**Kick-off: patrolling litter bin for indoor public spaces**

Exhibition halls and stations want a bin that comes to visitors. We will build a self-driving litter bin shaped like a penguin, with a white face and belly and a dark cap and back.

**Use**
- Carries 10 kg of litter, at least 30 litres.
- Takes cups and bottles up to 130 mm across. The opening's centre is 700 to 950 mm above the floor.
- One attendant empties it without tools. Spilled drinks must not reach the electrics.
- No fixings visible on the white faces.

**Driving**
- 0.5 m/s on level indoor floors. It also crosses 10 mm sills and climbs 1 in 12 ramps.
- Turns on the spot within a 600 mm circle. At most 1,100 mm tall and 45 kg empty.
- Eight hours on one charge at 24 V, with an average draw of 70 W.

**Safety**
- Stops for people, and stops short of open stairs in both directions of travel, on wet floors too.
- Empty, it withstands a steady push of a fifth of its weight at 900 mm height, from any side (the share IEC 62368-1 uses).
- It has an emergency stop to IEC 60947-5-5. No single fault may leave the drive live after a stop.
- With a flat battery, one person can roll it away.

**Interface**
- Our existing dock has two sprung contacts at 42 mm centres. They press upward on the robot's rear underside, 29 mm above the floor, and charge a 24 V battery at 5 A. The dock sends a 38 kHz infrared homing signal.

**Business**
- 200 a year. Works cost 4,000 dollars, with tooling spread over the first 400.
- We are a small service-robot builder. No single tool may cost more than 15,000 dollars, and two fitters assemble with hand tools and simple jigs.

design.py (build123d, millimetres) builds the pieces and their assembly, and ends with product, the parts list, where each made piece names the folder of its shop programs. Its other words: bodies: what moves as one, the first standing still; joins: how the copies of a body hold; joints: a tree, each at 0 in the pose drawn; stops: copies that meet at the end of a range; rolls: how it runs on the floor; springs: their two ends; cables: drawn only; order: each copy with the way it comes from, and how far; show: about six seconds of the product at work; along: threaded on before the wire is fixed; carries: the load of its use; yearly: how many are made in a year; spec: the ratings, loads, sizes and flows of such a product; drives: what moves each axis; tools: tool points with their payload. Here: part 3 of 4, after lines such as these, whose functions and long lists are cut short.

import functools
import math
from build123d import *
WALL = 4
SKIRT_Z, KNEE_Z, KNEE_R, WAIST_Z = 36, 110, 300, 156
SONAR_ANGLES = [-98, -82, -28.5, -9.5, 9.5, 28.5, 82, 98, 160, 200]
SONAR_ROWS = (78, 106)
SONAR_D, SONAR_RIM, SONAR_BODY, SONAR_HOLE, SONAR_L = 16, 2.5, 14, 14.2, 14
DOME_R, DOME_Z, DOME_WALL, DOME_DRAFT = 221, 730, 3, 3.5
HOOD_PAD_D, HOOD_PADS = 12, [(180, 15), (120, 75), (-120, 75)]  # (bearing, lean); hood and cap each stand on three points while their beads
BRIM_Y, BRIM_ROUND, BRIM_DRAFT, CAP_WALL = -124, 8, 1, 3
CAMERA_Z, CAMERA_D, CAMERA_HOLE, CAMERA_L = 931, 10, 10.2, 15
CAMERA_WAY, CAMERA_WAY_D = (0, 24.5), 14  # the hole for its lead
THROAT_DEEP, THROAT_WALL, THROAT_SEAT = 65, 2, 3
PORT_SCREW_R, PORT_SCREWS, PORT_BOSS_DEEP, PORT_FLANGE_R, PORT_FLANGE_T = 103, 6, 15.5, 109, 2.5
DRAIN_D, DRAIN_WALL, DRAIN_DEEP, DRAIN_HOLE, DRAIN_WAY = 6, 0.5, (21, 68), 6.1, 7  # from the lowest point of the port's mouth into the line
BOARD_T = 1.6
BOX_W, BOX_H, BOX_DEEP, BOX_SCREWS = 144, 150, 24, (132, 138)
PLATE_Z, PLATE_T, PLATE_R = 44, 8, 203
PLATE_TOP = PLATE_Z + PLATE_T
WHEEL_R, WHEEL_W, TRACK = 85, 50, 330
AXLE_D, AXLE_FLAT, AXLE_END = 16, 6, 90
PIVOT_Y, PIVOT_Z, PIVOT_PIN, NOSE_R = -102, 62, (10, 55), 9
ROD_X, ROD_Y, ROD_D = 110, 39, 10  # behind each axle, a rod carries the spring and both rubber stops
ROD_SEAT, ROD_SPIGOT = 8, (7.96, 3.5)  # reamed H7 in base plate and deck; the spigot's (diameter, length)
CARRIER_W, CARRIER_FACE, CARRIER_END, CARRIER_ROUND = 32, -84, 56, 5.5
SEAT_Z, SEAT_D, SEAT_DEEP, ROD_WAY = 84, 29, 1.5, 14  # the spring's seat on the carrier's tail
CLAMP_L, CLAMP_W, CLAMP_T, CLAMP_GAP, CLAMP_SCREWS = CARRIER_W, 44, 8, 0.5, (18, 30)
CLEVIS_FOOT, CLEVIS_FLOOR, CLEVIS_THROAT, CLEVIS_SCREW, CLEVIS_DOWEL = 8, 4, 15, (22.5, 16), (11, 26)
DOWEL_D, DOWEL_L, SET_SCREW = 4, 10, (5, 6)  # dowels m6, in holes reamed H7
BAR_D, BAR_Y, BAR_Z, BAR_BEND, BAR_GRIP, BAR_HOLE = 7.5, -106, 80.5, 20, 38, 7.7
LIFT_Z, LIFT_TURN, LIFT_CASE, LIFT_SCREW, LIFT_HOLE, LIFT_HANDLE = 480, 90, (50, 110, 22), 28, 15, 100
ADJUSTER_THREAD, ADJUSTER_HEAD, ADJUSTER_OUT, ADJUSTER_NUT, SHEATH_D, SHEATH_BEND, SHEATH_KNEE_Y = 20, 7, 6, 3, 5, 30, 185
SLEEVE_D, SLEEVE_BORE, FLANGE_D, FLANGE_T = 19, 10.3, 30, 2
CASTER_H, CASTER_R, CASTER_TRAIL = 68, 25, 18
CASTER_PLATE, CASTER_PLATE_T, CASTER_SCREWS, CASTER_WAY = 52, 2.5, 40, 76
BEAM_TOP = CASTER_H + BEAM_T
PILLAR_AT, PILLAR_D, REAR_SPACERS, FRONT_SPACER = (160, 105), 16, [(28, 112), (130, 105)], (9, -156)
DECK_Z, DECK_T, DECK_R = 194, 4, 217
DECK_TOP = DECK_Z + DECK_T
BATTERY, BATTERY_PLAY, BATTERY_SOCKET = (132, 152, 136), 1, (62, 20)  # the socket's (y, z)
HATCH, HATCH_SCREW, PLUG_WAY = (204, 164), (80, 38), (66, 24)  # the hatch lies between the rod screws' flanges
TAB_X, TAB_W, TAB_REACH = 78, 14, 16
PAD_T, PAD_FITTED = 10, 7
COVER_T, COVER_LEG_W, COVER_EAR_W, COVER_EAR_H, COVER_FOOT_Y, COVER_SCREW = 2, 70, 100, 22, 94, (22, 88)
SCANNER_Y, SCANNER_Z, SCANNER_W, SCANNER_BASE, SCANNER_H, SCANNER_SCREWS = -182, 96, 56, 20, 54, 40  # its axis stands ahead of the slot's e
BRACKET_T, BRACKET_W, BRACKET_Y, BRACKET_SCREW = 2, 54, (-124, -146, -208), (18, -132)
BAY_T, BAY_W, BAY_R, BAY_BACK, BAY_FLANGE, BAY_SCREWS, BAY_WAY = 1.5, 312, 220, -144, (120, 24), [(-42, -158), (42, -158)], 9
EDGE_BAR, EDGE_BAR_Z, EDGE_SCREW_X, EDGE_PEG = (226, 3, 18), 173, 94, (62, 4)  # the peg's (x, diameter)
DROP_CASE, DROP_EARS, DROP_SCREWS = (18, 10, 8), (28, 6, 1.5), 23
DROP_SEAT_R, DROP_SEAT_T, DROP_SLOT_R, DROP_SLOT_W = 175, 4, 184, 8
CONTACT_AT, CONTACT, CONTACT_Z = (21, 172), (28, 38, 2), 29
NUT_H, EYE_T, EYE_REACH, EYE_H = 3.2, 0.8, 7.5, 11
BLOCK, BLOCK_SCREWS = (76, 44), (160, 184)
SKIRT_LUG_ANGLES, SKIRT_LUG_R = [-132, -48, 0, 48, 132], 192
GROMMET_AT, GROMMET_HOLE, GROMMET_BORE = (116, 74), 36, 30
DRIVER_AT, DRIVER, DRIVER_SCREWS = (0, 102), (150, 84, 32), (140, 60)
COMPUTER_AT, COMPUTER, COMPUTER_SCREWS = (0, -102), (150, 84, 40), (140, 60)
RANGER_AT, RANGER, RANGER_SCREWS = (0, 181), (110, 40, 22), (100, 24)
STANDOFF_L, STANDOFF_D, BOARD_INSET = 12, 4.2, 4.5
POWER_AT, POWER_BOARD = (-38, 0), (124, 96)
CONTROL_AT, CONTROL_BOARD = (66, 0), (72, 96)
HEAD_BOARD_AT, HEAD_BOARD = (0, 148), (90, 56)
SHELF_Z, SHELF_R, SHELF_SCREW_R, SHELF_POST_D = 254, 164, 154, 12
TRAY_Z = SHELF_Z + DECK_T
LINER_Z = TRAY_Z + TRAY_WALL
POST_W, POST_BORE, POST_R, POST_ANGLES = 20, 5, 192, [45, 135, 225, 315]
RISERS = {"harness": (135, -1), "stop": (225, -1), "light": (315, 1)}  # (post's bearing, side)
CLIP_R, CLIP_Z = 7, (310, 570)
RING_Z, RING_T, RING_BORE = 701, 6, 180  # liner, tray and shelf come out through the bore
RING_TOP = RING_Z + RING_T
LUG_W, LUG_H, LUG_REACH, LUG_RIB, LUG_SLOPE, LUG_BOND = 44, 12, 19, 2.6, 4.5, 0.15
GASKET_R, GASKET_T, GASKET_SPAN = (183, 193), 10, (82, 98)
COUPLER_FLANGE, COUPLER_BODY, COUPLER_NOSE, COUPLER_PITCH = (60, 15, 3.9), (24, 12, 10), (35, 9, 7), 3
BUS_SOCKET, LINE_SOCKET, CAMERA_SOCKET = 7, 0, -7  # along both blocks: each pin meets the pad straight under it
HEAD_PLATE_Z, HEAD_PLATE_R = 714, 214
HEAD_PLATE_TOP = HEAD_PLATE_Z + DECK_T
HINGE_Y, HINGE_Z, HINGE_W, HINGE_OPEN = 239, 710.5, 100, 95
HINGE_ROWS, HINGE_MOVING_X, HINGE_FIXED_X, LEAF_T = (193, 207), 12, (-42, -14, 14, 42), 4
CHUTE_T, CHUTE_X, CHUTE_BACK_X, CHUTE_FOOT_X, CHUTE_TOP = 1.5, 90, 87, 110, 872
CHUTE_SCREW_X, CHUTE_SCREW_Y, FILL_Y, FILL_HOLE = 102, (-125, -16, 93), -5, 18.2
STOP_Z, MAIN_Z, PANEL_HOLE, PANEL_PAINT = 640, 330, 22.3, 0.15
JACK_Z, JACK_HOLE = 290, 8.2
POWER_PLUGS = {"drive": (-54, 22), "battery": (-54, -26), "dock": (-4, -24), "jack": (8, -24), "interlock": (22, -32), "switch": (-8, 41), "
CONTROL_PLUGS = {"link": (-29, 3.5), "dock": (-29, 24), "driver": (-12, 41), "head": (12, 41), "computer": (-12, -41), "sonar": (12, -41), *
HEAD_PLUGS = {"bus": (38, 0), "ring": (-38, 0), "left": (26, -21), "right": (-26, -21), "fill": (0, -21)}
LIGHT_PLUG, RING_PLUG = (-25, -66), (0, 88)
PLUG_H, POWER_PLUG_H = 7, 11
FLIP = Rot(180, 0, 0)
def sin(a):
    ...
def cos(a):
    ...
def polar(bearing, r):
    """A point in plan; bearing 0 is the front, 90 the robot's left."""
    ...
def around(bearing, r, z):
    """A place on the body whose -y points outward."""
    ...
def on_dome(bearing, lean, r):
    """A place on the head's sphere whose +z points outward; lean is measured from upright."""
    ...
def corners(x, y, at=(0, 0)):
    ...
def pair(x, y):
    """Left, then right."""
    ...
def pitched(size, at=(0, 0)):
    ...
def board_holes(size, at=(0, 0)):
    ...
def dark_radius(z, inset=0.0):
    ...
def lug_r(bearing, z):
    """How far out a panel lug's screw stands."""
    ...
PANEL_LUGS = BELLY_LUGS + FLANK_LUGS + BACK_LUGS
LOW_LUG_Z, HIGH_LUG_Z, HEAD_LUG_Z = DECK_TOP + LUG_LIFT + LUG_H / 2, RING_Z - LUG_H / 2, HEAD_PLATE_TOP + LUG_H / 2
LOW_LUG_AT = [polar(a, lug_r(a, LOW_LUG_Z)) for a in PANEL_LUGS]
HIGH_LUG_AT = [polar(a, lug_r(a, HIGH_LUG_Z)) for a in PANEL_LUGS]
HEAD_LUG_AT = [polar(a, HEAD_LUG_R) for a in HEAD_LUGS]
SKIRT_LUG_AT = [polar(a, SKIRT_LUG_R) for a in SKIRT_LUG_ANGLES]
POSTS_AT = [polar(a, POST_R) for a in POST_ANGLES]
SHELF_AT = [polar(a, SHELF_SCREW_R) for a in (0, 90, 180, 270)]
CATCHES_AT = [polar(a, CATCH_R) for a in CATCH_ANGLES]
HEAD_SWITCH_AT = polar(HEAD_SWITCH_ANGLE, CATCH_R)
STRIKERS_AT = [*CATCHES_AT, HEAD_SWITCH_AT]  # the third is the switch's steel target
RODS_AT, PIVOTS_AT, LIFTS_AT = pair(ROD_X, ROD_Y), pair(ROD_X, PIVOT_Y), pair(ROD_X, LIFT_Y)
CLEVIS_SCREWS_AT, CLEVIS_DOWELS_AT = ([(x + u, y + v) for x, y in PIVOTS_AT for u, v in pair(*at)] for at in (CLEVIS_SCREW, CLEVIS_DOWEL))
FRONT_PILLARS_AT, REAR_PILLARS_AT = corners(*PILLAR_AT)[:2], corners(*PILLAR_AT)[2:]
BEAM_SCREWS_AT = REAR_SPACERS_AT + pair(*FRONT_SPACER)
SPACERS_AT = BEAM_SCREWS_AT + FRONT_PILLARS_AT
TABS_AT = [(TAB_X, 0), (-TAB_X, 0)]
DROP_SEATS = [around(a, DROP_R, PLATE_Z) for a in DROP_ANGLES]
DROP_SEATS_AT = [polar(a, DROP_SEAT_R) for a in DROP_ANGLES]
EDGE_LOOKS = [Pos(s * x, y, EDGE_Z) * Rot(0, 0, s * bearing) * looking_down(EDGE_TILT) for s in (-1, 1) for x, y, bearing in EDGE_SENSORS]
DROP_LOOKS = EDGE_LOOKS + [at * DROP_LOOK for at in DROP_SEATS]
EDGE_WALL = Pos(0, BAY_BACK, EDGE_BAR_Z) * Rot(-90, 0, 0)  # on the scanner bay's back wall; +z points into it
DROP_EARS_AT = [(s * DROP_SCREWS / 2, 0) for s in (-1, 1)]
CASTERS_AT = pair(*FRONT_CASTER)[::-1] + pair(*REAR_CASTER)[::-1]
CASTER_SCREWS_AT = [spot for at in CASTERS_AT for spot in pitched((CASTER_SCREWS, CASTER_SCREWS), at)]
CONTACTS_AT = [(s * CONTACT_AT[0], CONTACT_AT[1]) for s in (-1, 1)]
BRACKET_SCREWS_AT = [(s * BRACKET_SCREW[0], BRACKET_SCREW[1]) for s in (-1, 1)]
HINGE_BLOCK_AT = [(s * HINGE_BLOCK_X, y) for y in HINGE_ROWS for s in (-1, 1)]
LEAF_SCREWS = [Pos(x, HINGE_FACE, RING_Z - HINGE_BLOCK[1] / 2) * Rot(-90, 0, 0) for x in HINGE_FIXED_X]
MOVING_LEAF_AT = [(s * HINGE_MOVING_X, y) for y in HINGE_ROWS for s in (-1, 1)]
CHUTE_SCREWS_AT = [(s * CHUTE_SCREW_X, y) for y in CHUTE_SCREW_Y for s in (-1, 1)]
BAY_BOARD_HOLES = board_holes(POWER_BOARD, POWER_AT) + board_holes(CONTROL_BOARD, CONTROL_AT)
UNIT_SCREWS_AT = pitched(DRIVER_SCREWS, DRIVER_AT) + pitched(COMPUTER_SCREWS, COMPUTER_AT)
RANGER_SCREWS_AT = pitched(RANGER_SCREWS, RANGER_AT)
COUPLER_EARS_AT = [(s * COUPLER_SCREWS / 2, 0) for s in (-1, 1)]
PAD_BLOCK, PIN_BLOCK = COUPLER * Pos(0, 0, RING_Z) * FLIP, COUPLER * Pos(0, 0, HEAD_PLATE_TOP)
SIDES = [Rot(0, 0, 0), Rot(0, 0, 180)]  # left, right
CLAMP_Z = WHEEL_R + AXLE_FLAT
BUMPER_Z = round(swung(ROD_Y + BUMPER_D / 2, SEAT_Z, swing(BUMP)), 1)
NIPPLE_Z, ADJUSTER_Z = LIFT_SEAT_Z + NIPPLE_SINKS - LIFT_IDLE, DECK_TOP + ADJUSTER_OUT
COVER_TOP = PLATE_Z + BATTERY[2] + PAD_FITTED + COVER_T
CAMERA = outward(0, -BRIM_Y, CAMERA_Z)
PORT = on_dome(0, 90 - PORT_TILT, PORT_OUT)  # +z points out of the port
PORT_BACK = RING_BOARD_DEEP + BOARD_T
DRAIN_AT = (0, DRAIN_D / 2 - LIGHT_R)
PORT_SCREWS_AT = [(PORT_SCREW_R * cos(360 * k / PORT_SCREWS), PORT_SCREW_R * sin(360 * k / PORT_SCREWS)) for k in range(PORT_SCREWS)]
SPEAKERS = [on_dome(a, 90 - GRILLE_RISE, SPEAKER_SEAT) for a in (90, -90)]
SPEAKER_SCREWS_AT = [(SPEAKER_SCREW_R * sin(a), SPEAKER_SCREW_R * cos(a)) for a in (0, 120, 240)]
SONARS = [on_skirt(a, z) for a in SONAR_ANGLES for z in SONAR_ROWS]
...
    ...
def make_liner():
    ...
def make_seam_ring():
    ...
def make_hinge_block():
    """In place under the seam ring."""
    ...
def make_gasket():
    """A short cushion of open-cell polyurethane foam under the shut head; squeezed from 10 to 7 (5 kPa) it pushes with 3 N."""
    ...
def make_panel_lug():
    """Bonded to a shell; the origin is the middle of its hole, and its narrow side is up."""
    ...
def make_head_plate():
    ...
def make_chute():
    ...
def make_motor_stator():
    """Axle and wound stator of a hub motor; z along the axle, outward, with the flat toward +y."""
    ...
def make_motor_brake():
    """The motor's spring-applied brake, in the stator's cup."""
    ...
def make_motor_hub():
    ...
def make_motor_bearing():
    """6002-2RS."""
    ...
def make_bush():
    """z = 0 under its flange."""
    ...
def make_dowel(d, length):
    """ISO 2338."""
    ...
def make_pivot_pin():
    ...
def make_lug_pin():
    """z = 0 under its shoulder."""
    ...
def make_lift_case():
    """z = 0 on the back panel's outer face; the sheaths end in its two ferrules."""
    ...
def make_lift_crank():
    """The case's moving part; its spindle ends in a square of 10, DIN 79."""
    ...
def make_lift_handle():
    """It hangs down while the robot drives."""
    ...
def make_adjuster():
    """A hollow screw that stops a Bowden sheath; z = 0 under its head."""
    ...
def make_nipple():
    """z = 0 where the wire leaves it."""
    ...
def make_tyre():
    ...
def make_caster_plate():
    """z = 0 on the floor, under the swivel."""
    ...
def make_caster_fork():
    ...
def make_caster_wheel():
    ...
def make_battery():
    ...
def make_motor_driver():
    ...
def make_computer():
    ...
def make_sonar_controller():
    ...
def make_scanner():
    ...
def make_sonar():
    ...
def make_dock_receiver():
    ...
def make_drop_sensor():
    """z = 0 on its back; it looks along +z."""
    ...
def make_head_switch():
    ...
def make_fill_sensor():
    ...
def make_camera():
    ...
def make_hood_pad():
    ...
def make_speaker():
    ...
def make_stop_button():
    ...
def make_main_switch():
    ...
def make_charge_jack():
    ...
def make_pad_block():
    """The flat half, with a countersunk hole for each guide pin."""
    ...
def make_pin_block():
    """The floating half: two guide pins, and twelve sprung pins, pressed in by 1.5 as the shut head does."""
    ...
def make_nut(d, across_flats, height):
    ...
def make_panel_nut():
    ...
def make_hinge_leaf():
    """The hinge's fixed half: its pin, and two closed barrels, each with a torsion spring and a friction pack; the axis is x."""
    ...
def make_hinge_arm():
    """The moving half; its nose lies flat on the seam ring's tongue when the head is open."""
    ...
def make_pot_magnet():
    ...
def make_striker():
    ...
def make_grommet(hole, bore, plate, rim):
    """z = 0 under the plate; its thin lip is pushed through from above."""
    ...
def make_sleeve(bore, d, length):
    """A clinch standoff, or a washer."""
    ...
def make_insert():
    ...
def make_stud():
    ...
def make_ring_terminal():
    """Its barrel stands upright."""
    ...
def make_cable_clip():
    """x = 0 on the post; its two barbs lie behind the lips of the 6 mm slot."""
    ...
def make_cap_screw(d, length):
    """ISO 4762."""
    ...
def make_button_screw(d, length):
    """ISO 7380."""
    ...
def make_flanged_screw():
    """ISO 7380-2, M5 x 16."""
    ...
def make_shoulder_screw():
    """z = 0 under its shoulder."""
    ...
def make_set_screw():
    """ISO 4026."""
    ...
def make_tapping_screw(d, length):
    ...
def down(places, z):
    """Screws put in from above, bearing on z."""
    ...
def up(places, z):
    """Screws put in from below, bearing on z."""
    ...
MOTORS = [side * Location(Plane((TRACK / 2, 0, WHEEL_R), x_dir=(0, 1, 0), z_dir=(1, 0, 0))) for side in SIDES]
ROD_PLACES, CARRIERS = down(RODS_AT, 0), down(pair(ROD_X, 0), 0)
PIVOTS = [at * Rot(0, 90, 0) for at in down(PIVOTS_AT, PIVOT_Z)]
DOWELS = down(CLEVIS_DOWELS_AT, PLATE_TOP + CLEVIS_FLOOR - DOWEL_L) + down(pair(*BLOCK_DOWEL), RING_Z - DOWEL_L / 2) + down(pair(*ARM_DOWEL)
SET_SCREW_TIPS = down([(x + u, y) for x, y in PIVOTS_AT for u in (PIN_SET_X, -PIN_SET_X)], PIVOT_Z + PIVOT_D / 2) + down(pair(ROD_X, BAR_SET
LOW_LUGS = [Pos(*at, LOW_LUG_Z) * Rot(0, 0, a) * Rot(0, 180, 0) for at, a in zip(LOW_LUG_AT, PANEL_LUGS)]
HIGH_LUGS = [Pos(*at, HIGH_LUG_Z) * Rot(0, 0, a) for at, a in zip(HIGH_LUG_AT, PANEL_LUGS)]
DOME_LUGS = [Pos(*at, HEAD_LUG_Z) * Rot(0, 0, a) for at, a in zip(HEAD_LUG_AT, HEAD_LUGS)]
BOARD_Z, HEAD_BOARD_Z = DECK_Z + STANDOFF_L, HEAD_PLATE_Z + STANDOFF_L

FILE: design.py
LIGHT_BOARD = WINDOW * Pos(0, 0, -BOX_DEEP - BOARD_T)
RING_BOARD = PORT * Pos(0, 0, -PORT_BACK)
LIFT_FACE = WALL + 0.45
LIFT_FERRULES = [(x, y, -LIFT_FACE - 3 - LIFT_CASE[2] / 2) for x, y in pair(-12, LIFT_SCREW - LIFT_CASE[1] - 2)]  # each on its wheel's side
PANEL_NUT_DEEP = LIFT_FACE + 5

if __name__ == "__main__":
    lug, insert, sonar, spacer, deck_pillar, shelf_pillar = make_panel_lug(), make_insert(), make_sonar(), make_beam_spacer(), make_deck_pillar(), make_shelf_pillar()
    clevis, post, rod, bush, sleeve, bump_stop, spring = make_clevis(), make_post(), make_guide_rod(), make_bush(), make_spring_sleeve(), make_bump_stop(), make_spring()
    carrier, clamp, stator, hub, bearing, tyre = make_axle_carrier(), make_axle_clamp(), make_motor_stator(), make_motor_hub(), make_motor_bearing(), make_tyre()
    caster_plate, caster_fork, caster_wheel, drop_sensor, grommet = make_caster_plate(), make_caster_fork(), make_caster_wheel(), make_drop_sensor(), make_grommet(GROMMET_HOLE, GROMMET_BORE, DECK_T, 3)
    contact, stud, nut, skirt_lug, standoff = make_contact(), make_stud(), make_nut(4, 7, NUT_H), make_skirt_lug(), make_sleeve(3, STANDOFF_D, STANDOFF_L)
    gasket, magnet, striker, seat, speaker, panel_nut = make_gasket(), make_pot_magnet(), make_striker(), make_speaker_seat(), make_speaker(), make_panel_nut()
    terminal, lock_nut, clip, brake, tab = make_ring_terminal(), make_nut(4, 7, 5), make_cable_clip(), make_motor_brake(), make_battery_tab()
    drop_seat, rod_screw, shoulder_screw, hood_pad = make_drop_seat(), make_flanged_screw(), make_shoulder_screw(), make_hood_pad()
    dowel, pivot_pin, set_screw, lug_pin, adjuster, nipple, thin_nut = make_dowel(DOWEL_D, DOWEL_L), make_pivot_pin(), make_set_screw(), make_lug_pin(), make_adjuster(), make_nipple(), make_nut(6, 10, ADJUSTER_NUT)
    assembly = Compound(children=[
        Pos(0, 0, PLATE_Z) * make_base_plate(),  # Base plate-1
        *[at * spacer for at in down(SPACERS_AT, PLATE_TOP)],  # Beam spacer
        Pos(0, 0, CASTER_H) * make_caster_beam(),  # Caster beam-1
        Pos(0, 0, CASTER_H) * make_front_beam(),  # Front beam-1
        *[at * make_cap_screw(6, 30) for at in up(BEAM_SCREWS_AT, PLATE_Z)],  # Beam screw
        *[at * deck_pillar for at in down(corners(*PILLAR_AT), BEAM_TOP)],  # Deck pillar
        *[at * make_cap_screw(6, 20) for at in up(REAR_PILLARS_AT, CASTER_H)],  # Pillar screw
        *[at * make_cap_screw(6, 45) for at in up(FRONT_PILLARS_AT, PLATE_Z)],  # Front pillar screw
        *[at * caster_plate for at in down(CASTERS_AT, 0)],  # Caster plate
        *[at * caster_fork for at in down(CASTERS_AT, 0)],  # Caster fork
        *[Pos(x, y + CASTER_TRAIL, CASTER_R) * Rot(0, 90, 0) * caster_wheel for x, y in CASTERS_AT],  # Caster wheel
        *[at * make_button_screw(5, 8) for at in up(CASTER_SCREWS_AT, CASTER_H - CASTER_PLATE_T)],  # Caster screw
        *[at * carrier for at in CARRIERS],  # Axle carrier
        *[at * end * Pos(0, 0, CARRIER_W / 2) * bush for at in PIVOTS for end in (Rot(0, 0, 0), FLIP)],  # Bush
        *[at * clevis for at in down(PIVOTS_AT, PLATE_TOP)],  # Clevis
        *[at * make_cap_screw(6, 16) for at in down(CLEVIS_SCREWS_AT, PLATE_TOP + CLEVIS_FOOT)],  # Clevis screw
        *[at * Pos(0, 0, -PIVOT_PIN[1] / 2) * pivot_pin for at in PIVOTS],  # Pivot pin
        Pos(0, BAR_Y, BAR_Z) * make_anti_roll_bar(),  # Anti-roll bar-1
        *[at * Pos(0, 0, SET_SCREW[1]) * set_screw for at in SET_SCREW_TIPS],  # Set screw
        *[at * dowel for at in DOWELS],  # Dowel
        *[at * stator for at in MOTORS],  # Motor stator
        *[at * brake for at in MOTORS],  # Motor brake
        *[at * hub for at in MOTORS],  # Motor hub
        *[at * Pos(0, 0, z) * bearing for at in MOTORS for z in (-23.5, 13.5)],  # Motor bearing
        *[at * tyre for at in MOTORS],  # Tyre
        *[side * Pos(ROD_X, 0, CLAMP_Z) * clamp for side in SIDES],  # Axle clamp
        *[side * at * make_cap_screw(6, 25) for side in SIDES for at in down(pitched(CLAMP_SCREWS, (ROD_X, 0)), CLAMP_Z + CLAMP_T)],  # Clamp screw
        *[at * Pos(0, 0, PLATE_TOP - ROD_SPIGOT[1]) * rod for at in ROD_PLACES],  # Guide rod
        *[at * Pos(0, 0, z) * bump_stop for z in (PLATE_TOP, BUMPER_Z) for at in ROD_PLACES],  # Bump stop
        *[at * Pos(0, 0, SEAT_Z) * spring for at in ROD_PLACES],  # Spring
        *[at * Pos(0, 0, DECK_Z - FLANGE_T) * sleeve for at in ROD_PLACES],  # Spring sleeve
        *[at * rod_screw for at in up(RODS_AT, PLATE_Z) + down(RODS_AT, DECK_TOP)],  # Rod screw
        Pos(0, 0, PLATE_Z) * make_battery(),  # Battery-1
        *[side * Pos(TAB_X, 0, PLATE_Z - COVER_T) * tab for side in SIDES],  # Battery tab
        Pos(0, 0, PLATE_Z - COVER_T) * make_battery_hatch(),  # Battery hatch-1
        *[at * make_button_screw(4, 8) for at in up(corners(*HATCH_SCREW) + TABS_AT, PLATE_Z - COVER_T)],  # Hatch screw
        Pos(0, 0, COVER_TOP - COVER_T - PAD_T) * make_battery_pad(),  # Battery pad-1
        Pos(0, 0, PLATE_TOP) * make_battery_cover(),  # Battery cover-1
        *[at * make_cap_screw(4, 8) for at in down(corners(*COVER_SCREW), PLATE_TOP + COVER_T)],  # Cover screw
        Pos(0, 0, BEAM_TOP) * make_scanner_bracket(),  # Scanner bracket-1
        Pos(0, SCANNER_Y, SCANNER_Z) * make_scanner(),  # Scanner-1
        *[at * make_cap_screw(3, 8) for at in up(pitched((SCANNER_SCREWS, SCANNER_SCREWS), (0, SCANNER_Y)), SCANNER_Z - BRACKET_T)],  # Scanner screw
        *[at * make_cap_screw(4, 8) for at in down(BRACKET_SCREWS_AT, BEAM_TOP + BRACKET_T)],  # Bracket screw
        *[at * drop_seat for at in DROP_SEATS],  # Drop seat
        Pos(0, 0, 0) * make_edge_seat(),  # Edge seat-1
        *[EDGE_WALL * at * make_tapping_screw(2.9, 9.5) for at in down(pair(EDGE_SCREW_X, 0), BAY_T)],  # Edge seat screw
        *[at * drop_sensor for at in DROP_LOOKS],  # Drop sensor
        *[place * at * make_tapping_screw(2.2, 6.5) for place in DROP_LOOKS for at in down(DROP_EARS_AT, DROP_EARS[2])],  # Drop sensor screw
        *[at * make_button_screw(4, 10) for at in up(DROP_SEATS_AT, PLATE_Z - DROP_SEAT_T)],  # Drop seat screw
        Pos(0, CONTACT_AT[1], CONTACT_Z) * make_contact_block(),  # Contact block-1

        *[at * contact for at in down(CONTACTS_AT, CONTACT_Z)],  # Charge contact
        *[at * stud for at in down(CONTACTS_AT, CONTACT_Z)],  # Contact stud
        *[at * nut for at in down(CONTACTS_AT, PLATE_Z)],  # Contact nut
        *[at * terminal for at in down(CONTACTS_AT, PLATE_Z + NUT_H)],  # Ring terminal
        *[at * lock_nut for at in down(CONTACTS_AT, PLATE_Z + NUT_H + EYE_T)],  # Terminal nut
        *[at * make_cap_screw(4, 12) for at in up([(0, y) for y in BLOCK_SCREWS], PLATE_Z - 7)],  # Block screw
        Pos(0, 0, DECK_Z) * make_deck(),  # Deck-1
        *[at * make_cap_screw(6, 16) for at in down(corners(*PILLAR_AT), DECK_TOP)],  # Deck screw
        *[at * grommet for at in down(corners(*GROMMET_AT), DECK_Z)],  # Grommet
        *[at * adjuster for at in down(LIFTS_AT, ADJUSTER_Z)],  # Adjuster
        *[at * thin_nut for z in (DECK_TOP, DECK_Z - ADJUSTER_NUT) for at in down(LIFTS_AT, z)],  # Adjuster nut
        *[at * nipple for at in down(LIFTS_AT, NIPPLE_Z)],  # Nipple
        Pos(0, 0, 0) * make_scanner_bay(),  # Scanner bay-1
        *[at * make_cap_screw(4, 6) for at in up(BAY_SCREWS, DECK_Z - BAY_T)],  # Bay screw
        *[at * standoff for at in down(BAY_BOARD_HOLES, DECK_Z) + down(board_holes(HEAD_BOARD, HEAD_BOARD_AT), HEAD_PLATE_Z)],  # Standoff
        Pos(*POWER_AT, BOARD_Z) * make_power_board(),  # Power board-1
        Pos(*CONTROL_AT, BOARD_Z) * make_control_board(),  # Control board-1
        Pos(*HEAD_BOARD_AT, HEAD_BOARD_Z) * make_head_board(),  # Head board-1
        *[at * make_cap_screw(3, 8) for at in down(BAY_BOARD_HOLES, BOARD_Z + BOARD_T) + down(board_holes(HEAD_BOARD, HEAD_BOARD_AT), HEAD_BOARD_Z + BOARD_T)],  # Board screw
        Pos(*DRIVER_AT, DECK_TOP) * make_motor_driver(),  # Motor driver-1
        Pos(*COMPUTER_AT, DECK_TOP) * make_computer(),  # Computer-1
        Pos(*RANGER_AT, DECK_Z) * FLIP * make_sonar_controller(),  # Sonar controller-1
        *[at * make_cap_screw(4, 8) for at in down(UNIT_SCREWS_AT, DECK_TOP + 3) + up(RANGER_SCREWS_AT, DECK_Z - 3)],  # Unit screw
        *[at * shelf_pillar for at in down(SHELF_AT, DECK_TOP)],  # Shelf pillar
        *[at * make_cap_screw(4, 12) for at in up(SHELF_AT, DECK_Z) + down(SHELF_AT, TRAY_Z)],  # Shelf screw
        Pos(0, 0, SHELF_Z) * make_shelf(),  # Shelf-1
        Pos(0, 0, TRAY_Z) * make_drip_tray(),  # Drip tray-1
        Pos(0, 0, LINER_Z) * make_tray_handle(),  # Tray handle-1
        *[around(a, POST_R, DECK_TOP) * post for a in POST_ANGLES],  # Post
        *[at * make_button_screw(6, 16) for at in up(POSTS_AT, DECK_Z) + down(POSTS_AT, RING_TOP)],  # Post screw
        *[beside_post(*at) * clip for at in CLIPS],  # Cable clip
        Pos(0, 0, RING_Z) * make_seam_ring(),  # Seam ring-1
        PAD_BLOCK * make_pad_block(),  # Pad block-1
        *[Pos(0, 0, RING_TOP) * Rot(0, 0, s * sum(GASKET_SPAN) / 2 - 90) * gasket for s in (1, -1)],  # Gasket
        *[at * magnet for at in down(CATCHES_AT, RING_TOP)],  # Catch magnet
        Pos(*HEAD_SWITCH_AT, RING_Z) * FLIP * make_head_switch(),  # Head switch-1
        Pos(0, 0, LINER_Z) * make_liner(),  # Liner-1
        Pos(0, 0, 0) * make_belly(),  # Belly-1
        Pos(0, 0, 0) * make_left_flank(),  # Left flank-1
        Pos(0, 0, 0) * make_right_flank(),  # Right flank-1
        Pos(0, 0, 0) * make_back_panel(),  # Back panel-1
        *[at * lug for at in LOW_LUGS + HIGH_LUGS + DOME_LUGS],  # Panel lug
        *[at * insert for at in down(HIGH_LUG_AT, RING_Z) + up(HEAD_LUG_AT, HEAD_PLATE_TOP)],  # Insert
        *[at * make_button_screw(4, 12) for at in down(HIGH_LUG_AT, RING_TOP) + up(HEAD_LUG_AT, HEAD_PLATE_Z)],  # Lug screw
        *[at * lug_pin for at in down(LOW_LUG_AT, DECK_TOP)],  # Lug pin
        WINDOW * make_window(),  # Figure window-1
        WINDOW * make_light_box(),  # Light box-1
        LIGHT_BOARD * make_light_board(),  # Light board-1
        *[LIGHT_BOARD * at * make_tapping_screw(2.9, 9.5) for at in up(pitched(BOX_SCREWS), 0)],  # Light board screw
        on_back(STOP_Z) * Pos(0, 0, PANEL_PAINT) * make_stop_button(),  # Stop button-1
        on_back(MAIN_Z) * Pos(0, 0, PANEL_PAINT) * make_main_switch(),  # Main switch-1
        *[on_back(z) * Pos(0, 0, -PANEL_NUT_DEEP) * panel_nut for z in (STOP_Z, MAIN_Z)],  # Panel nut
        on_back(JACK_Z) * Pos(0, 0, PANEL_PAINT) * make_charge_jack(),  # Charge jack-1
        on_back(JACK_Z) * Pos(0, 0, -WALL - 4.15) * make_nut(8, 13, 4),  # Jack nut-1
        LIFT * make_lift_case(),  # Lift case-1
        LIFT * make_lift_crank(),  # Lift crank-1
        LIFT * make_lift_handle(),  # Lift handle-1
        LIFT * Pos(0, 0, 14) * make_sleeve(5.3, 15, 1.2),  # Handle washer-1
        *[LIFT * at * make_button_screw(5, 12) for at in down(LIFT_SCREWS_AT, 0) + down([(0, 0)], 15.2)],  # Lift screw
        Pos(0, 0, 0) * make_base_cover(),  # Base cover-1
        *[around(a, SKIRT_LUG_R, PLATE_Z) * skirt_lug for a in SKIRT_LUG_ANGLES],  # Skirt lug
        *[at * make_button_screw(4, 12) for at in up(SKIRT_LUG_AT, SKIRT_Z + 1)],  # Skirt screw
        *[at * sonar for at in SONARS],  # Sonar
        DOCK_EYE * make_dock_receiver(),  # Dock receiver-1
        Pos(0, HINGE_Y, HINGE_Z) * make_hinge_leaf(),  # Hinge leaf-1
        Pos(0, HINGE_Y, HINGE_Z) * make_hinge_arm(),  # Hinge arm-1
        *[at * make_cap_screw(5, 10) for at in down(MOVING_LEAF_AT, HEAD_PLATE_TOP)],  # Hinge screw
        Pos(0, 0, 0) * make_hinge_block(),  # Hinge block-1
        *[at * make_button_screw(5, 16) for at in down(HINGE_BLOCK_AT, RING_TOP) + [at * Pos(0, 0, LEAF_T) for at in LEAF_SCREWS]],  # Leaf screw
        Pos(0, 0, HEAD_PLATE_Z) * make_head_plate(),  # Head plate-1
        PIN_BLOCK * make_pin_block(),  # Pin block-1
        *[PAD_BLOCK * at * make_cap_screw(3, 10) for at in down(COUPLER_EARS_AT, COUPLER_FLANGE[2])],  # Coupler screw
        *[PIN_BLOCK * at * shoulder_screw for at in down(COUPLER_EARS_AT, 0)],  # Shoulder screw
        *[at * striker for at in up(STRIKERS_AT, HEAD_PLATE_Z)],  # Striker
        Pos(0, 0, HEAD_PLATE_TOP) * make_chute(),  # Chute-1
        *[at * make_button_screw(4, 6) for at in down(CHUTE_SCREWS_AT, HEAD_PLATE_TOP + CHUTE_T)],  # Chute screw
        Pos(0, FILL_Y, CHUTE_TOP + CHUTE_T) * make_fill_sensor(),  # Fill sensor-1
        Pos(0, FILL_Y, CHUTE_TOP - 4) * make_nut(18, 24, 4),  # Sensor nut-1
        Pos(0, 0, 0) * make_head_dome(),  # Head dome-1
        *[on_dome(*at, DOME_R) * hood_pad for at in HOOD_PADS],  # Hood pad
        Pos(0, 0, 0) * make_hood(),  # Hood-1
        Pos(0, 0, 0) * make_cap(),  # Cap-1
        Pos(0, 0, 0) * make_cap_strip(),  # Cap strip-1
        CAMERA * make_camera(),  # Camera-1
        PORT * make_port_bezel(),  # Port bezel-1
        PORT * make_light_ring(),  # Light ring-1
        PORT * Pos(*DRAIN_AT, -DRAIN_DEEP[1]) * make_port_drain(),  # Port drain-1
        RING_BOARD * make_ring_board(),  # Ring board-1
        RING_BOARD * Pos(0, 0, BOARD_T) * make_port_seal(),  # Port seal-1
        PORT * make_throat(),  # Throat-1
        *[PORT * at * make_tapping_screw(2.9, 9.5) for at in up(PORT_SCREWS_AT, -PORT_BOSS_DEEP - THROAT_SEAT)],  # Port screw
        *[at * seat for at in SPEAKERS],  # Speaker seat
        *[at * speaker for at in SPEAKERS],  # Speaker
        *[s * at * make_tapping_screw(2.9, 9.5) for s in SPEAKERS for at in up(SPEAKER_SCREWS_AT, -2)],  # Speaker screw
    ])


# ---------------------------------------------------------------- product
def made(material, finish, **more):
    return {"material": material, "finish": finish, **more}


def bought(name, finish, material, grams, **more):
    return {"bought": name, "finish": finish, "material": material, "grams": grams, **more}


def thread(male, d, pitch, start, end):
    return {"male": male, "d": d, "pitch": pitch, "from": list(start), "to": list(end)}


WHITE, DARK = "#f1f1ea paint", "#23262e paint"
HUB_MOTOR = "hub servo motor 24 V 150 W, 5 N m, Hall sensors and 1024-line encoder, spring-applied brake 3 N m, solid tyre 170 x 50"
CASTER = "swivel castor 50 mm, polyurethane wheel, ball-race swivel, 40 kg"
TORQUE_HINGE = "counterbalanced torque hinge 140 mm, friction 3 N m, springs lift 7 N m shut and nothing at 95 degrees, with stop nose and two dowel holes"
LIFT_CONTROL = "side-mount lever control for two Bowden cables, stroke 16 in 90 degrees, 500 N, locks over centre, detent at rest"
PIECES = {
    "Belly": made("ABS", WHITE),
    "Left flank": made("ABS", DARK),
    "Right flank": made("ABS", DARK),
    "Back panel": made("ABS", DARK),
    "Base cover": made("ABS", DARK),
    "Head dome": made("ABS", WHITE, inside="black paint"),
    "Hood": made("ABS", DARK),
    "Cap": made("ABS", DARK),
    "Cap strip": made("resin", "#8c1620 plastic"),
    "Port bezel": made("ABS", "#2f5f86 plastic"),
    "Light ring": made("acrylic", "#4f9dff plastic"),
    "Throat": made("ABS", "#141c30 plastic"),
    "Port drain": made("stainless steel 304", "stainless steel"),
    "Speaker seat": made("ABS", "black plastic"),
    "Figure window": made("acrylic", "#1b95e8 plastic"),
    "Light box": made("ABS", "white plastic"),
    "Panel lug": made("ABS", "grey plastic"),
    "Skirt lug": made("ABS", "black plastic"),
    "Scanner bay": made("aluminium 5052-H32", "black paint"),
    "Contact block": made("PA12", "black plastic"),
    "Drop seat": made("PA12", "black plastic"),
    "Edge seat": made("PA12", "black plastic"),
    "Base plate": made("mild steel S235", "zinc steel"),
    "Deck": made("aluminium 6061-T6", "aluminium"),
    "Shelf": made("aluminium 6061-T6", "aluminium"),
    "Seam ring": made("aluminium 6061-T6", "aluminium"),
    "Head plate": made("aluminium 6061-T6", "black anodised aluminium"),
    "Caster beam": made("mild steel S235", "zinc steel"),
    "Front beam": made("mild steel S235", "zinc steel"),
    "Axle clamp": made("mild steel S235", "zinc steel"),
    "Battery cover": made("steel DC01", "zinc steel"),
    "Battery hatch": made("steel DC01", "zinc steel"),
    "Battery tab": made("steel DC01", "zinc steel"),
    "Scanner bracket": made("aluminium 5052-H32", "aluminium"),
    "Chute": made("aluminium 5052-H32", "black paint"),
    "Charge contact": made("brass C260", "nickel"),
    "Beam spacer": made("aluminium 6061-T6", "aluminium"),
    "Deck pillar": made("aluminium 6061-T6", "aluminium"),
    "Shelf pillar": made("aluminium 6061-T6", "aluminium"),
    "Guide rod": made("hardened shaft steel", "chrome"),
    "Post": made("aluminium 6063-T6", "aluminium"),
    "Hinge block": made("aluminium 6061-T6", "black anodised aluminium"),
    "Axle carrier": made("aluminium 6061-T6", "aluminium"),
    "Clevis": made("aluminium 6061-T6", "aluminium"),
    "Anti-roll bar": made("spring steel", "blackened steel"),
    "Spring sleeve": made("acetal (POM)", "white plastic"),
    "Spring": made("spring steel", "blackened steel"),
    "Bump stop": made("rubber NR", "black rubber"),
    "Battery pad": made("foam", "black foam"),
    "Gasket": made("foam", "black foam"),
    "Port seal": made("foam", "white foam"),
    "Drip tray": made("ABS", "grey plastic"),
    "Tray handle": made("ABS", "grey plastic"),
    "Liner": made("HDPE", "#2b2d30 plastic"),
    "Power board": made("FR4", "green"),
    "Control board": made("FR4", "green"),
    "Head board": made("FR4", "green"),
    "Ring board": made("FR4", "white"),
    "Light board": made("FR4", "white"),
    "Motor stator": bought(HUB_MOTOR, "steel", "steel", 1450),
    "Motor brake": bought(HUB_MOTOR, "steel", "steel", 380),
    "Motor hub": bought(HUB_MOTOR, "aluminium", "aluminium", 1000),
    "Motor bearing": bought(HUB_MOTOR, "steel", "steel", 30),
    "Tyre": bought(HUB_MOTOR, "black rubber", "rubber", 490),
    "Bush": bought("flanged plain bush 10 x 12 x 12, steel with PTFE lining", "steel", "steel", 4),
    "Lift case": bought(LIFT_CONTROL, "zinc steel", "steel", 170, threads=[thread(False, 5, 0.8, (x, y, -LIFT_FACE), (x, y, -LIFT_FACE - 11)) for x, y in LIFT_SCREWS_AT]),
    "Lift crank": bought(LIFT_CONTROL, "zinc steel", "steel", 75, threads=[thread(False, 5, 0.8, (0, 0, 13.8), (0, 0, 0))]),
    "Lift handle": bought("control lever 100 mm with square hole 10", "black paint", "zinc", 65),
    "Handle washer": bought("large washer 5.3 x 15 x 1.2", "blackened steel", "steel", 1.5),
    "Adjuster": bought("Bowden cable adjuster M6 x 20", "nickel", "brass", 6, threads=[thread(True, 6, 1, (0, 0, 0), (0, 0, -ADJUSTER_THREAD))]),
    "Nipple": bought("pear nipple 6 x 8, cast on its 2 mm Bowden wire", "zinc steel", "zinc", 1.5),
    "Caster plate": bought(CASTER, "zinc steel", "steel", 75),
    "Caster fork": bought(CASTER, "zinc steel", "steel", 70),
    "Caster wheel": bought(CASTER, "dark grey plastic", "polyurethane", 35),
    "Hinge leaf": bought(TORQUE_HINGE, "blackened steel", "steel", 330),
    "Hinge arm": bought(TORQUE_HINGE, "blackened steel", "steel", 210, threads=[thread(False, 5, 0.8, (x, y - HINGE_Y, 3.5), (x, y - HINGE_Y, -3)) for x, y in MOVING_LEAF_AT]),
    "Battery": bought("lithium-ion battery pack 24 V 30 Ah with protection board (BMS), thermistor and pull strap", "#27408b plastic", "plastic", 5600),
    "Motor driver": bought("dual hub-motor servo driver 24 V, 15 A a channel, RS485, two brake outputs, dynamic braking on power loss", "black anodised aluminium", "aluminium", 430),
    "Computer": bought("fanless navigation computer 12 V 15 W with Wi-Fi and line output", "dark grey paint", "aluminium", 750),
    "Scanner": bought("planar laser scanner (lidar) 5 V 2 W, USB", "black plastic", "plastic", 150, threads=[thread(False, 3, 0.5, (x, y, 0), (x, y, 8)) for x, y in pitched((SCANNER_SCREWS, SCANNER_SCREWS))]),
    "Sonar": bought("ultrasonic transducer 40 kHz, 14 mm with 16 mm rim, lead and plug", "#3a3d44 plastic", "plastic", 8),
    "Sonar controller": bought("ultrasonic ranging controller for 12 pairs of transducers, 5 V 1 W, RS485", "black plastic", "plastic", 70),
    "Dock receiver": bought("infrared homing receiver 38 kHz, 14 mm with 16 mm rim, 5 V 0.01 W", "black plastic", "plastic", 4),
    "Drop sensor": bought("infrared time-of-flight drop sensor, 20 ms, switching output, 5 V 0.1 W", "black plastic", "plastic", 4),
    "Head switch": bought("inductive proximity sensor M12, range 4 mm, 5 V 0.05 W", "nickel", "brass", 22, threads=[thread(True, 12, 1, (0, 0, 0), (0, 0, -8))]),
    "Fill sensor": bought("ultrasonic level sensor M18, 5 V 0.1 W", "black plastic", "plastic", 20, threads=[thread(True, 18, 1, (0, 0, 0), (0, 0, -9))]),
    "Sensor nut": bought("sensor lock nut M18x1", "black plastic", "plastic", 2, threads=[thread(False, 18, 1, (0, 0, 0), (0, 0, 4))]),
    "Camera": bought("USB camera module 10 mm, 5 V 0.5 W", "black plastic", "plastic", 4),
    "Speaker": bought("loudspeaker 66 mm, 8 ohm 3 W", "black plastic", "steel", 95),
    "Stop button": bought("emergency stop button 22 mm, latching, 2 NC, 24 V 3 A", "red plastic", "plastic", 50, threads=[thread(True, 22, 1, (0, 0, 0), (0, 0, -18))]),
    "Main switch": bought("rotary main switch 22 mm, 24 V 3 A", "black plastic", "plastic", 45, threads=[thread(True, 22, 1, (0, 0, 0), (0, 0, -18))]),
    "Panel nut": bought("panel ring nut M22x1", "black plastic", "plastic", 2, threads=[thread(False, 22, 1, (0, 0, 0), (0, 0, 5))]),
    "Catch magnet": bought("pot magnet 16 mm with M4 stud, 15 N", "nickel", "steel", 7, threads=[thread(True, 4, 0.7, (0, 0, 0), (0, 0, -5))]),
    "Striker": bought("steel striker disc 16 mm with M4 stud", "zinc steel", "steel", 4, threads=[thread(True, 4, 0.7, (0, 0, 0), (0, 0, -5))]),
    "Grommet": bought("rubber grommet 36 x 30 for 4 mm plate", "black rubber", "rubber", 3),
    "Hood pad": bought("double-sided adhesive foam pad 12 x 2", "black foam", "foam", 0.2),
    "Pad block": bought("target half of a spring-pin connector, 12 gold pads, 2 A each, sealed, with guide holes, flange and keyed sockets", "black plastic", "plastic", 11),
    "Pin block": bought("spring-pin connector, 12 gold pins, 2 A and 0.6 N each, 3 mm stroke, with guide pins, floating flange and keyed sockets", "black plastic", "plastic", 13),
    "Ring terminal": bought("crimp ring terminal M4 for 2.5 mm2, 90 degrees", "tin", "copper", 1),
    "Cable clip": bought("snap-in cable clip for 6 mm profile slot", "black plastic", "plastic", 1),
    "Charge jack": bought("DC panel socket 5.5 x 2.1, 24 V 5 A, M8 thread, with a break contact that the plug opens", "black plastic", "plastic", 3, threads=[thread(True, 8, 1, (0, 0, 0), (0, 0, -8))]),
    "Adjuster nut": {"bought": "ISO4035 M6"},
    "Jack nut": {"bought": "ISO4035 M8x1"},
    "Terminal nut": {"bought": "ISO10511 M4"},
    "Insert": {"bought": "INSERT M4x8"},
    "Standoff": {"bought": "STANDOFF M3x12"},
    "Contact stud": {"bought": "STUD M4x25"},
    "Contact nut": {"bought": "ISO4032 M4"},
    "Beam screw": {"bought": "ISO4762 M6x30"},
    "Pillar screw": {"bought": "ISO4762 M6x20"},
    "Deck screw": {"bought": "ISO4762 M6x16"},
    "Clamp screw": {"bought": "ISO4762 M6x25"},
    "Rod screw": bought("flanged button head screw M5x16", "blackened steel", "steel", 3, threads=[thread(True, 5, 0.8, (0, 0, 0), (0, 0, -16))]),
    "Shoulder screw": bought("socket shoulder screw, shoulder 5 by 4 long, thread M4", "blackened steel", "steel", 3, threads=[thread(True, 4, 0.7, (0, 0, 0), (0, 0, -5))]),
    "Lug pin": bought("screw-in locating pin, shank 4 by 12 long, tapered tip with hexagon socket, thread M3", "stainless steel", "steel", 1.3, threads=[thread(True, 3, 0.5, (0, 0, 0), (0, 0, -DECK_T))]),
    "Dowel": {"bought": "ISO2338 4x10"},
    "Pivot pin": bought("ground shaft 10 f7 x 55, hard-chromed, ends chamfered", "chrome", "steel", 34),
    "Set screw": {"bought": "ISO4026 M5x6"},
    "Clevis screw": {"bought": "ISO4762 M6x16"},
    "Front pillar screw": {"bought": "ISO4762 M6x45"},
    "Lift screw": {"bought": "ISO7380 M5x12"},
    "Edge seat screw": {"bought": "TAPPING 2.9x9.5"},
    "Hinge screw": {"bought": "ISO4762 M5x10"},
    "Cover screw": {"bought": "ISO4762 M4x8"},
    "Bracket screw": {"bought": "ISO4762 M4x8"},
    "Unit screw": {"bought": "ISO4762 M4x8"},
    "Block screw": {"bought": "ISO4762 M4x12"},
    "Shelf screw": {"bought": "ISO4762 M4x12"},
    "Coupler screw": {"bought": "ISO4762 M3x10"},
    "Scanner screw": {"bought": "ISO4762 M3x8"},
    "Board screw": {"bought": "ISO4762 M3x8"},
    "Post screw": {"bought": "ISO7380 M6x16"},
    "Leaf screw": {"bought": "ISO7380 M5x16"},
    "Caster screw": {"bought": "ISO7380 M5x8"},
    "Lug screw": {"bought": "ISO7380 M4x12"},
    "Skirt screw": {"bought": "ISO7380 M4x12"},
    "Drop seat screw": {"bought": "ISO7380 M4x10"},
    "Hatch screw": {"bought": "ISO7380 M4x8"},
    "Chute screw": {"bought": "ISO7380 M4x6"},
    "Bay screw": {"bought": "ISO4762 M4x6"},
    "Drop sensor screw": {"bought": "TAPPING 2.2x6.5"},
    "Port screw": {"bought": "TAPPING 2.9x9.5"},
    "Light board screw": {"bought": "TAPPING 2.9x9.5"},
    "Speaker screw": {"bought": "TAPPING 2.9x9.5"},
}
for name, piece in PIECES.items():
    if "bought" not in piece:
        piece["folder"] = name.lower().replace(" ", "_").replace("-", "_")


def copies(piece, *numbers):
    return [f"{piece}-{n}" for n in numbers]


def span(piece, last, first=1):
    return copies(piece, *range(first, last + 1))


def way(place, local=(0, 0, 1)):
    """A direction of a place, in the robot's frame."""
    return [round(v, 4) for v in (place * Pos(local)).position - place.position]


def point(place, local):
    return tuple((place * Pos(local)).position)


# Rails and who is on them:
#   24 V, 30 Ah pack -> XT60 plug on the power board, reached from above -> 25 A fuse (2.5 mm2 pairs).
#   The dock's contacts (5 A) and the hand charger's jack (3 A) each charge it through their own diodes and a 7 A fuse; the controller reads both voltages.
#   24 V, 24 A peak: two 30 A relays in series -> motor driver -> each hub motor's phases (12 A peak), Hall sensors, encoder and brake (0.4 A) in one lead.
#   A third relay precharges the driver past the second, through 10 ohm and a slow 0.75 A fuse, and opens again once the second has closed.
#   Each coil has a transistor of the controller. The first hangs on one NC contact of the stop button, second and third on the other,
#   so either channel alone cuts the rail. After each stop the controller closes each channel alone, and the rail's voltage shows a welded contact.
#   All three coils return through the jack's break contact: with a plug in it, live or not, the drive has no power.
#   With the rail cut the brakes close: 3 N m each, against 1.8 on a 5 degree ramp. After a stop the controller waits for a new start command.
#   24 V, 3 A fuse -> main switch -> the coils and the two converters (1.5 A in all). The computer stays on when the drive is cut.
#   12 V, 2 A: computer (15 W), and the figure's light board. The computer's USB feeds the scanner and the camera.
#   5 V, 2 A: control board -> sonar controller (RS485; it drives the ten pairs), dock receiver, eight drop sensors and the head switch (these
#   halt travel, and the relays open if the driver doesn't obey), and through a resettable fuse the head (5 V and RS485).
#   That bus, the camera's USB and the computer's line output cross the seam on the spring contacts.
#   The head board dims the LED ring, amplifies the line for both speakers and reads the fill sensor.
def run(d, *points, body="frame", bend=None):
    """A cable's way along straight legs, with bends of that radius or of 3.3 diameters."""
    spots = [Vector(p) for p in points]
    ways = [(b - a).normalized() for a, b in zip(spots, spots[1:])]
    marks = [(spots[0], ways[0])]
    for at, a, b in zip(spots[1:], ways, ways[1:]):
        leg = (bend or 3.3 * d) * math.tan(math.radians(a.get_angle(b)) / 2)
        marks += [(at - a * leg, a), (at + b * leg, b)]
    return [[body, [round(v, 2) for v in p], [round(v, 4) for v in w]] for p, w in marks + [(spots[-1], ways[-1])]]


def cable(d, *parts, finish="black rubber"):
    return {"d": d, "finish": finish, "through": [mark for part in parts for mark in part]}


def lead(d, *points, body="frame", finish="black rubber"):
    return cable(d, run(d, *points, body=body), finish=finish)


def plug(board_at, plugs, name, z=BOARD_Z):
    return board_at[0] + plugs[name][0], board_at[1] + plugs[name][1], z + BOARD_T + PLUG_H


def rise(at, z):
    """Out of an upright plug, up to the height z."""
    return at, (*at[:2], z)


def power_pair(name, d, route):
    """The red and the black wire of a power plug; route gives the rest of the way from the wire's y and its side, 1 or -1."""
    x, y, z = plug(POWER_AT, POWER_PLUGS, name, BOARD_Z + POWER_PLUG_H - PLUG_H)
    wires = [(y + s * math.copysign(d, y), s) for s in (1, -1)]
    return [lead(d, *rise((x, v, z), route(v, s)[0][2]), *route(v, s), finish="red rubber" if s > 0 else "black rubber") for v, s in wires]


def climb(name, z0, z1, shift=(0, 0)):
    """Out from under the shelf, and up through the clips on a post."""
    x, y, _ = Vector(point(beside_post(name, 0), (CLIP_R, 0, 0))) + Vector(shift)
    dx, dy = polar(RISERS[name][0], -30)
    return (x + dx, y + dy, z0), (x, y, z0), (x, y, z1)


def battery_way(y, s):
    """Down through the deck, and round a loop that lets the pack's socket come out of the hatch."""
    v, z = BATTERY_SOCKET[0] + 3 + 2 * s, PLATE_Z + BATTERY_SOCKET[1]
    loop = [(x, v, height) for x, height in ((-118, 231), (-118, 178), (-78, 178), (-78, 145), (-118, 145), (-118, z))]
    return [(-118 - 2 * s, 12, 231), *loop, (-BATTERY[0] / 2 - 7, BATTERY_SOCKET[0] + 3 * s, z)]


def motor_lead(s, body):
    loop = run(6, (s * AXLE_END, 0, WHEEL_R), (s * 70, 0, WHEEL_R), (s * 70, 24, WHEEL_R), body=body)
    riser = run(6, (s * 107, 78, 125), (s * 107, 78, DECK_TOP + 20.5), (s * 84, 88, DECK_TOP + 20.5), (s * SOCKET_X, 88, DECK_TOP + 20.5))
    return cable(6, loop, riser)


def drop_lead(n):
    """Over the scanner bay's wall, or up its slot and past the caster beam, then through the deck; the two sensors of a corner share a plug."""
    corner, beside = divmod(n, 2)
    start, bend = (point(DROP_LOOKS[n], (0, DROP_CASE[1] / 2 + out, DROP_CASE[2] / 2)) for out in (0, 3))
    riser = math.copysign(115 + 4 * beside, bend[0]), math.copysign(85, bend[1])
    if n < len(EDGE_LOOKS):
        gap, low = DECK_Z - 1.5 * BAY_T, DECK_Z - 14
        way_in = [(*bend[:2], gap), (bend[0], BAY_BACK + 12, gap), (riser[0], riser[1] - 20, low)]
    else:
        low = PLATE_TOP + 5 if beside else BEAM_TOP + 10
        way_in = [(*bend[:2], low)]
    (x, y, z), top = plug(CONTROL_AT, CONTROL_PLUGS, corner), (243, 229, 251, 247)[corner]
    return lead(2, start, bend, *way_in, (*riser, low), (*riser, top), *rise((x - 1.2 + 2.4 * beside, y - 2 + 4 * beside, z), top)[::-1])


def lift_cable(n):
    """The sheath from the lever's case to the deck, and the bare wire from there to its nipple; the wire is threaded from below and clamped in the case."""
    (x, y), ferrule, top = LIFTS_AT[n], Vector(point(LIFT, LIFT_FERRULES[n])), ADJUSTER_Z + ADJUSTER_HEAD
    level = top + SHEATH_BEND + 1
    sheath = run(SHEATH_D, ferrule, ferrule - Vector(0, 0, 20), (x, SHEATH_KNEE_Y, level), (x, y, level), (x, y, top), bend=SHEATH_BEND)
    return [cable(SHEATH_D, sheath), lead(2, (x, y, top), (x, y, NIPPLE_Z), finish="steel")]


def probe_lead(at):
    """From a probe's back to the loom between the rows."""
    drop = LOOM_Z - at.position.Z
    deep = math.hypot(at.position.X, at.position.Y) - LOOM_R + LOOM_D / 3
    return lead(1.5, *[point(at, (0, y, -z)) for y, z in ((0, SONAR_L), (0, SONAR_L + 5.2), (drop, SONAR_L + 5.2), (drop, deep))])


def sonar_loom(s):
    """The leads of five pairs, taped along the base cover's wall and ending in one plug on the sonar controller."""
    first, last = min(map(abs, SONAR_ANGLES)), 160
    bearings = [first + (last - first) * k / 10 for k in range(11)]
    along = [["frame", [*polar(s * a, LOOM_R), LOOM_Z], [s * cos(a), sin(a), 0]] for a in bearings]
    x, y = polar(s * last, LOOM_R)
    knee = x + s * 20 * cos(last), y + 20 * sin(last)
    socket = RANGER_AT[1], RANGER_Z
    return cable(LOOM_D, along[:-1], run(LOOM_D, (x, y, LOOM_Z), (*knee, LOOM_Z), (*knee, 125), (s * 85, RANGER_AT[1], 150), (s * 85, *socket), (s * (RANGER[0] / 2 - 8), *socket)))


def harness(d, shift, socket, *start):
    """Up the left rear post to a socket of the pad block."""
    end = [point(PAD_BLOCK, (socket, 0, COUPLER_BODY[2] + z)) for z in (30, 0)]
    return lead(d, *start, *climb("harness", start[-1][2], 610, shift), *end)


def speaker_wire(at, name, s, pole):
    x, y, z = on_head(name)
    height = 772 + pole
    return lead(1.5, point(at, (0, pole, -24)), point(at, (0, pole, -50)), (s * 75, 180, height), *rise((x - s * pole, y, z), height)[::-1], body="head", finish="red rubber" if pole > 0 else "black rubber")


def on_pins(socket, z):
    return rise(point(PIN_BLOCK, (socket, 0, COUPLER_BODY[2])), z)


SOCKET_X = DRIVER[0] / 2 - 8
on_power, on_control = (functools.partial(plug, *board) for board in ((POWER_AT, POWER_PLUGS), (CONTROL_AT, CONTROL_PLUGS)))
on_head = functools.partial(plug, HEAD_BOARD_AT, HEAD_PLUGS, z=HEAD_BOARD_Z)
DRIVER_Z, COMPUTER_Z, RANGER_Z = DECK_TOP + 20, DECK_TOP + 22, DECK_Z - 14
LOOM_D, LOOM_Z = 5, sum(SONAR_ROWS) / 2
LOOM_R = dark_radius(LOOM_Z, WALL) - LOOM_D / 2 - 0.5
SWITCH_BACK, STOP_BACK, JACK_BACK = point(on_back(MAIN_Z), (0, -7.5, -28)), point(on_back(STOP_Z), (0, -7.5, -32)), point(on_back(JACK_Z), (0, 0, -13))
LIGHT_BACK = point(LIGHT_BOARD, (*LIGHT_PLUG, -PLUG_H))
EYE_Y, EYE_TOP = CONTACT_AT[1] + EYE_REACH, PLATE_Z + NUT_H + EYE_H
CABLES = [
    *power_pair("drive", 3.4, lambda y, s: [(-98 + 2 * s, 60, 244), (-98 + 2 * s, 116 - 3 * s, 244), (-98 + 2 * s, 116 - 3 * s, DRIVER_Z), (-SOCKET_X, 116 - 3 * s, DRIVER_Z)]),
    *power_pair("battery", 3.4, battery_way),
    *power_pair("dock", 2.5, lambda y, s: [(-70 - 2 * s, 0, 238), (-127, 40 - 2 * s, 238), (-127, 75 - 2 * s, 238), (-127, 75 - 2 * s, 104 + 3 * s), (-70, 135, 104 + 3 * s), (s * CONTACT_AT[0], EYE_Y, 104 + 3 * s), (s * CONTACT_AT[0], EYE_Y, EYE_TOP)]),
    *power_pair("jack", 2.5, lambda y, s: [(-14 + 1.5 * s, 10, 238), (-14 + 1.5 * s, 195, 238), (1.5 * s, 195, JACK_BACK[2]), (1.5 * s, *JACK_BACK[1:])]),
    lead(2.5, *rise(on_power("interlock"), 241), (-28, 10, 241), (-28, 190, 241), (0, 190, JACK_BACK[2] + 2), (0, JACK_BACK[1], JACK_BACK[2] + 2), finish="yellow rubber"),  # the jack's break contact
    lead(3.5, *rise(on_power("switch"), 234), (-22, SWITCH_BACK[1], 234), (-22, SWITCH_BACK[1], 285), (0, SWITCH_BACK[1], 308), SWITCH_BACK),

    lead(4, *rise(on_power("stop"), 249), *climb("stop", 249, 600), (0, STOP_BACK[1], 600), STOP_BACK, finish="yellow rubber"),
    motor_lead(1, "left carrier"),
    motor_lead(-1, "right carrier"),
    lead(4, *rise(on_power("link"), 230), (on_power("link")[0] - 8, -32, 230), (on_control("link")[0] + 8, -32, 230), *rise(on_control("link"), 230)[::-1]),
    lead(3.5, *rise(on_power("computer"), 228), (-20, -54, 228), (-92, -54, 228), (-92, -88, COMPUTER_Z), (-SOCKET_X, -88, COMPUTER_Z)),
    lead(3, *rise(on_power("light"), 248), *climb("light", 248, LIGHT_BACK[2]), (LIGHT_BACK[0], -184, LIGHT_BACK[2]), LIGHT_BACK),
    lead(3, *rise(on_control("driver"), 234), (86, 92, 234), (86, 116, DRIVER_Z), (SOCKET_X, 116, DRIVER_Z)),
    lead(3, *rise(on_control("computer"), 230), (88, -54, 230), (88, -85, COMPUTER_Z), (SOCKET_X, -85, COMPUTER_Z)),
    lead(3.5, (0, SCANNER_Y + SCANNER_W / 2, SCANNER_Z + 10), (0, -120, SCANNER_Z + 10), (-110, -70, SCANNER_Z + 10), (-110, -70, COMPUTER_Z), (-94, -116, COMPUTER_Z), (-SOCKET_X, -116, COMPUTER_Z)),
    *[drop_lead(n) for n in range(len(DROP_LOOKS))],
    *lift_cable(0),
    *lift_cable(1),
    lead(3, *rise(on_control("sonar"), 225), (124, -30, 225), (124, 68, 225), (124, 68, RANGER_Z), (124, 125, RANGER_Z), (30, 125, RANGER_Z), (30, RANGER_AT[1] - RANGER[1] / 2 - 4, RANGER_Z)),
    *[probe_lead(at) for at in SONARS],
    sonar_loom(1),
    sonar_loom(-1),
    lead(2, point(DOCK_EYE, (0, 0, -SONAR_L)), point(DOCK_EYE, (0, 0, -SONAR_L - 9)), (0, DECK_R + 4, 180), (0, DECK_R + 4, 212), (20, 170, 238), *rise(on_control("dock"), 238)[::-1]),
    lead(2.5, *rise(on_control("switch"), 251), (60, 80, 251), (-60, 80, 251), *climb("stop", 251, 590, (-2.6, -2.4)), (*polar(221, POST_R + 18), 610), (*polar(229, POST_R + 18), 620), (*HEAD_SWITCH_AT, 645), (*HEAD_SWITCH_AT, RING_Z - 26)),
    harness(4.5, (-2.6, 0), BUS_SOCKET, *rise(on_control("head"), 248)),
    harness(2.5, (2.8, 2.2), CAMERA_SOCKET, (SOCKET_X, -116, COMPUTER_Z), (144, -116, COMPUTER_Z), (144, 60, 238)),  # camera
    harness(2.5, (0.8, -3.6), LINE_SOCKET, (SOCKET_X, -102, COMPUTER_Z), (139, -102, COMPUTER_Z), (139, 50, 226)),  # line output
    # The leads between dome and head plate are long enough to be plugged with the plate 200 off the dome.
    lead(5, *on_pins(6, 756), *rise(on_head("bus"), 756)[::-1], body="head"),
    lead(2.5, *on_pins(CAMERA_SOCKET, 790), (20, 190, 790), (20, 120, 800), (120, 40, 860), (30, 40, 915), (0, -45, 912), point(on_dome(*CAMERA_WAY, 200), (0, 0, 0)), (0, -92, CAMERA_Z), (0, BRIM_Y + CAMERA_L, CAMERA_Z), body="head"),
    lead(2.5, point(RING_BOARD, (*RING_PLUG, -PLUG_H)), point(RING_BOARD, (*RING_PLUG, -PLUG_H - 12)), (-20, -55, 886), (-38, 50, 886), (-155, 70, 820), *rise(on_head("ring"), 790)[::-1], body="head"),
    lead(2.5, (0, FILL_Y, CHUTE_TOP + CHUTE_T + 20), (0, FILL_Y, 906), (0, 50, 896), *rise(on_head("fill"), 790)[::-1], body="head"),
    *[speaker_wire(at, name, s, pole) for at, name, s in zip(SPEAKERS, ("left", "right"), (1, -1)) for pole in (1, -1)],
]

UP, DOWN, LEFT, RIGHT, FRONT, BACK = [0, 0, 1], [0, 0, -1], [1, 0, 0], [-1, 0, 0], [0, -1, 0], [0, 1, 0]
N_LUGS = len(PANEL_LUGS)


def put(names, come_from=None, travel=None, **more):
    step = {"put": [names] if isinstance(names, str) else names, **more}
    return {**step, "from": come_from, "travel": travel} if come_from else step


def group(name, steps, come_from, travel):
    return [{"group": name, "steps": steps}, put("@" + name, come_from, travel)]


def lugs_of(bearings):
    """The numbers of a panel's lower and upper lugs."""
    low = [PANEL_LUGS.index(a) + 1 for a in bearings]
    return low, [n + N_LUGS for n in low]


def lug_steps(bearings):
    steps = []
    for a, low, high in zip(bearings, *lugs_of(bearings)):
        steps += [put(copies("Panel lug", low, high), [*polar(a, -1), 0], 30)]
    return steps + [put(copies("Insert", *lugs_of(bearings)[0]), UP, 20)]


def lug_screws(bearings):
    return put(copies("Lug screw", *lugs_of(bearings)[0]), UP, 20)


def hung(name, bearings, *steps):
    """Leaning out at the top, a panel is lowered onto its two pins, swung in under the seam ring and screwed from above."""
    middle = (bearings[0] + bearings[1]) / 2 or 180
    inset = lug_r(bearings[0], LOW_LUG_Z) * cos(bearings[0] - middle) - 3
    lean = {"at": [*polar(middle, inset), LOW_LUG_Z], "axis": [*polar(middle + 90, 1), 0], "angle": 2.3}
    return [{"group": name, "steps": [put(f"{name.capitalize()}-1"), *lug_steps(bearings), *steps]}, put("@" + name, turn=lean, path=[[0, 0, LUG_H], [*polar(middle, 150), 0]]), lug_screws(bearings)]
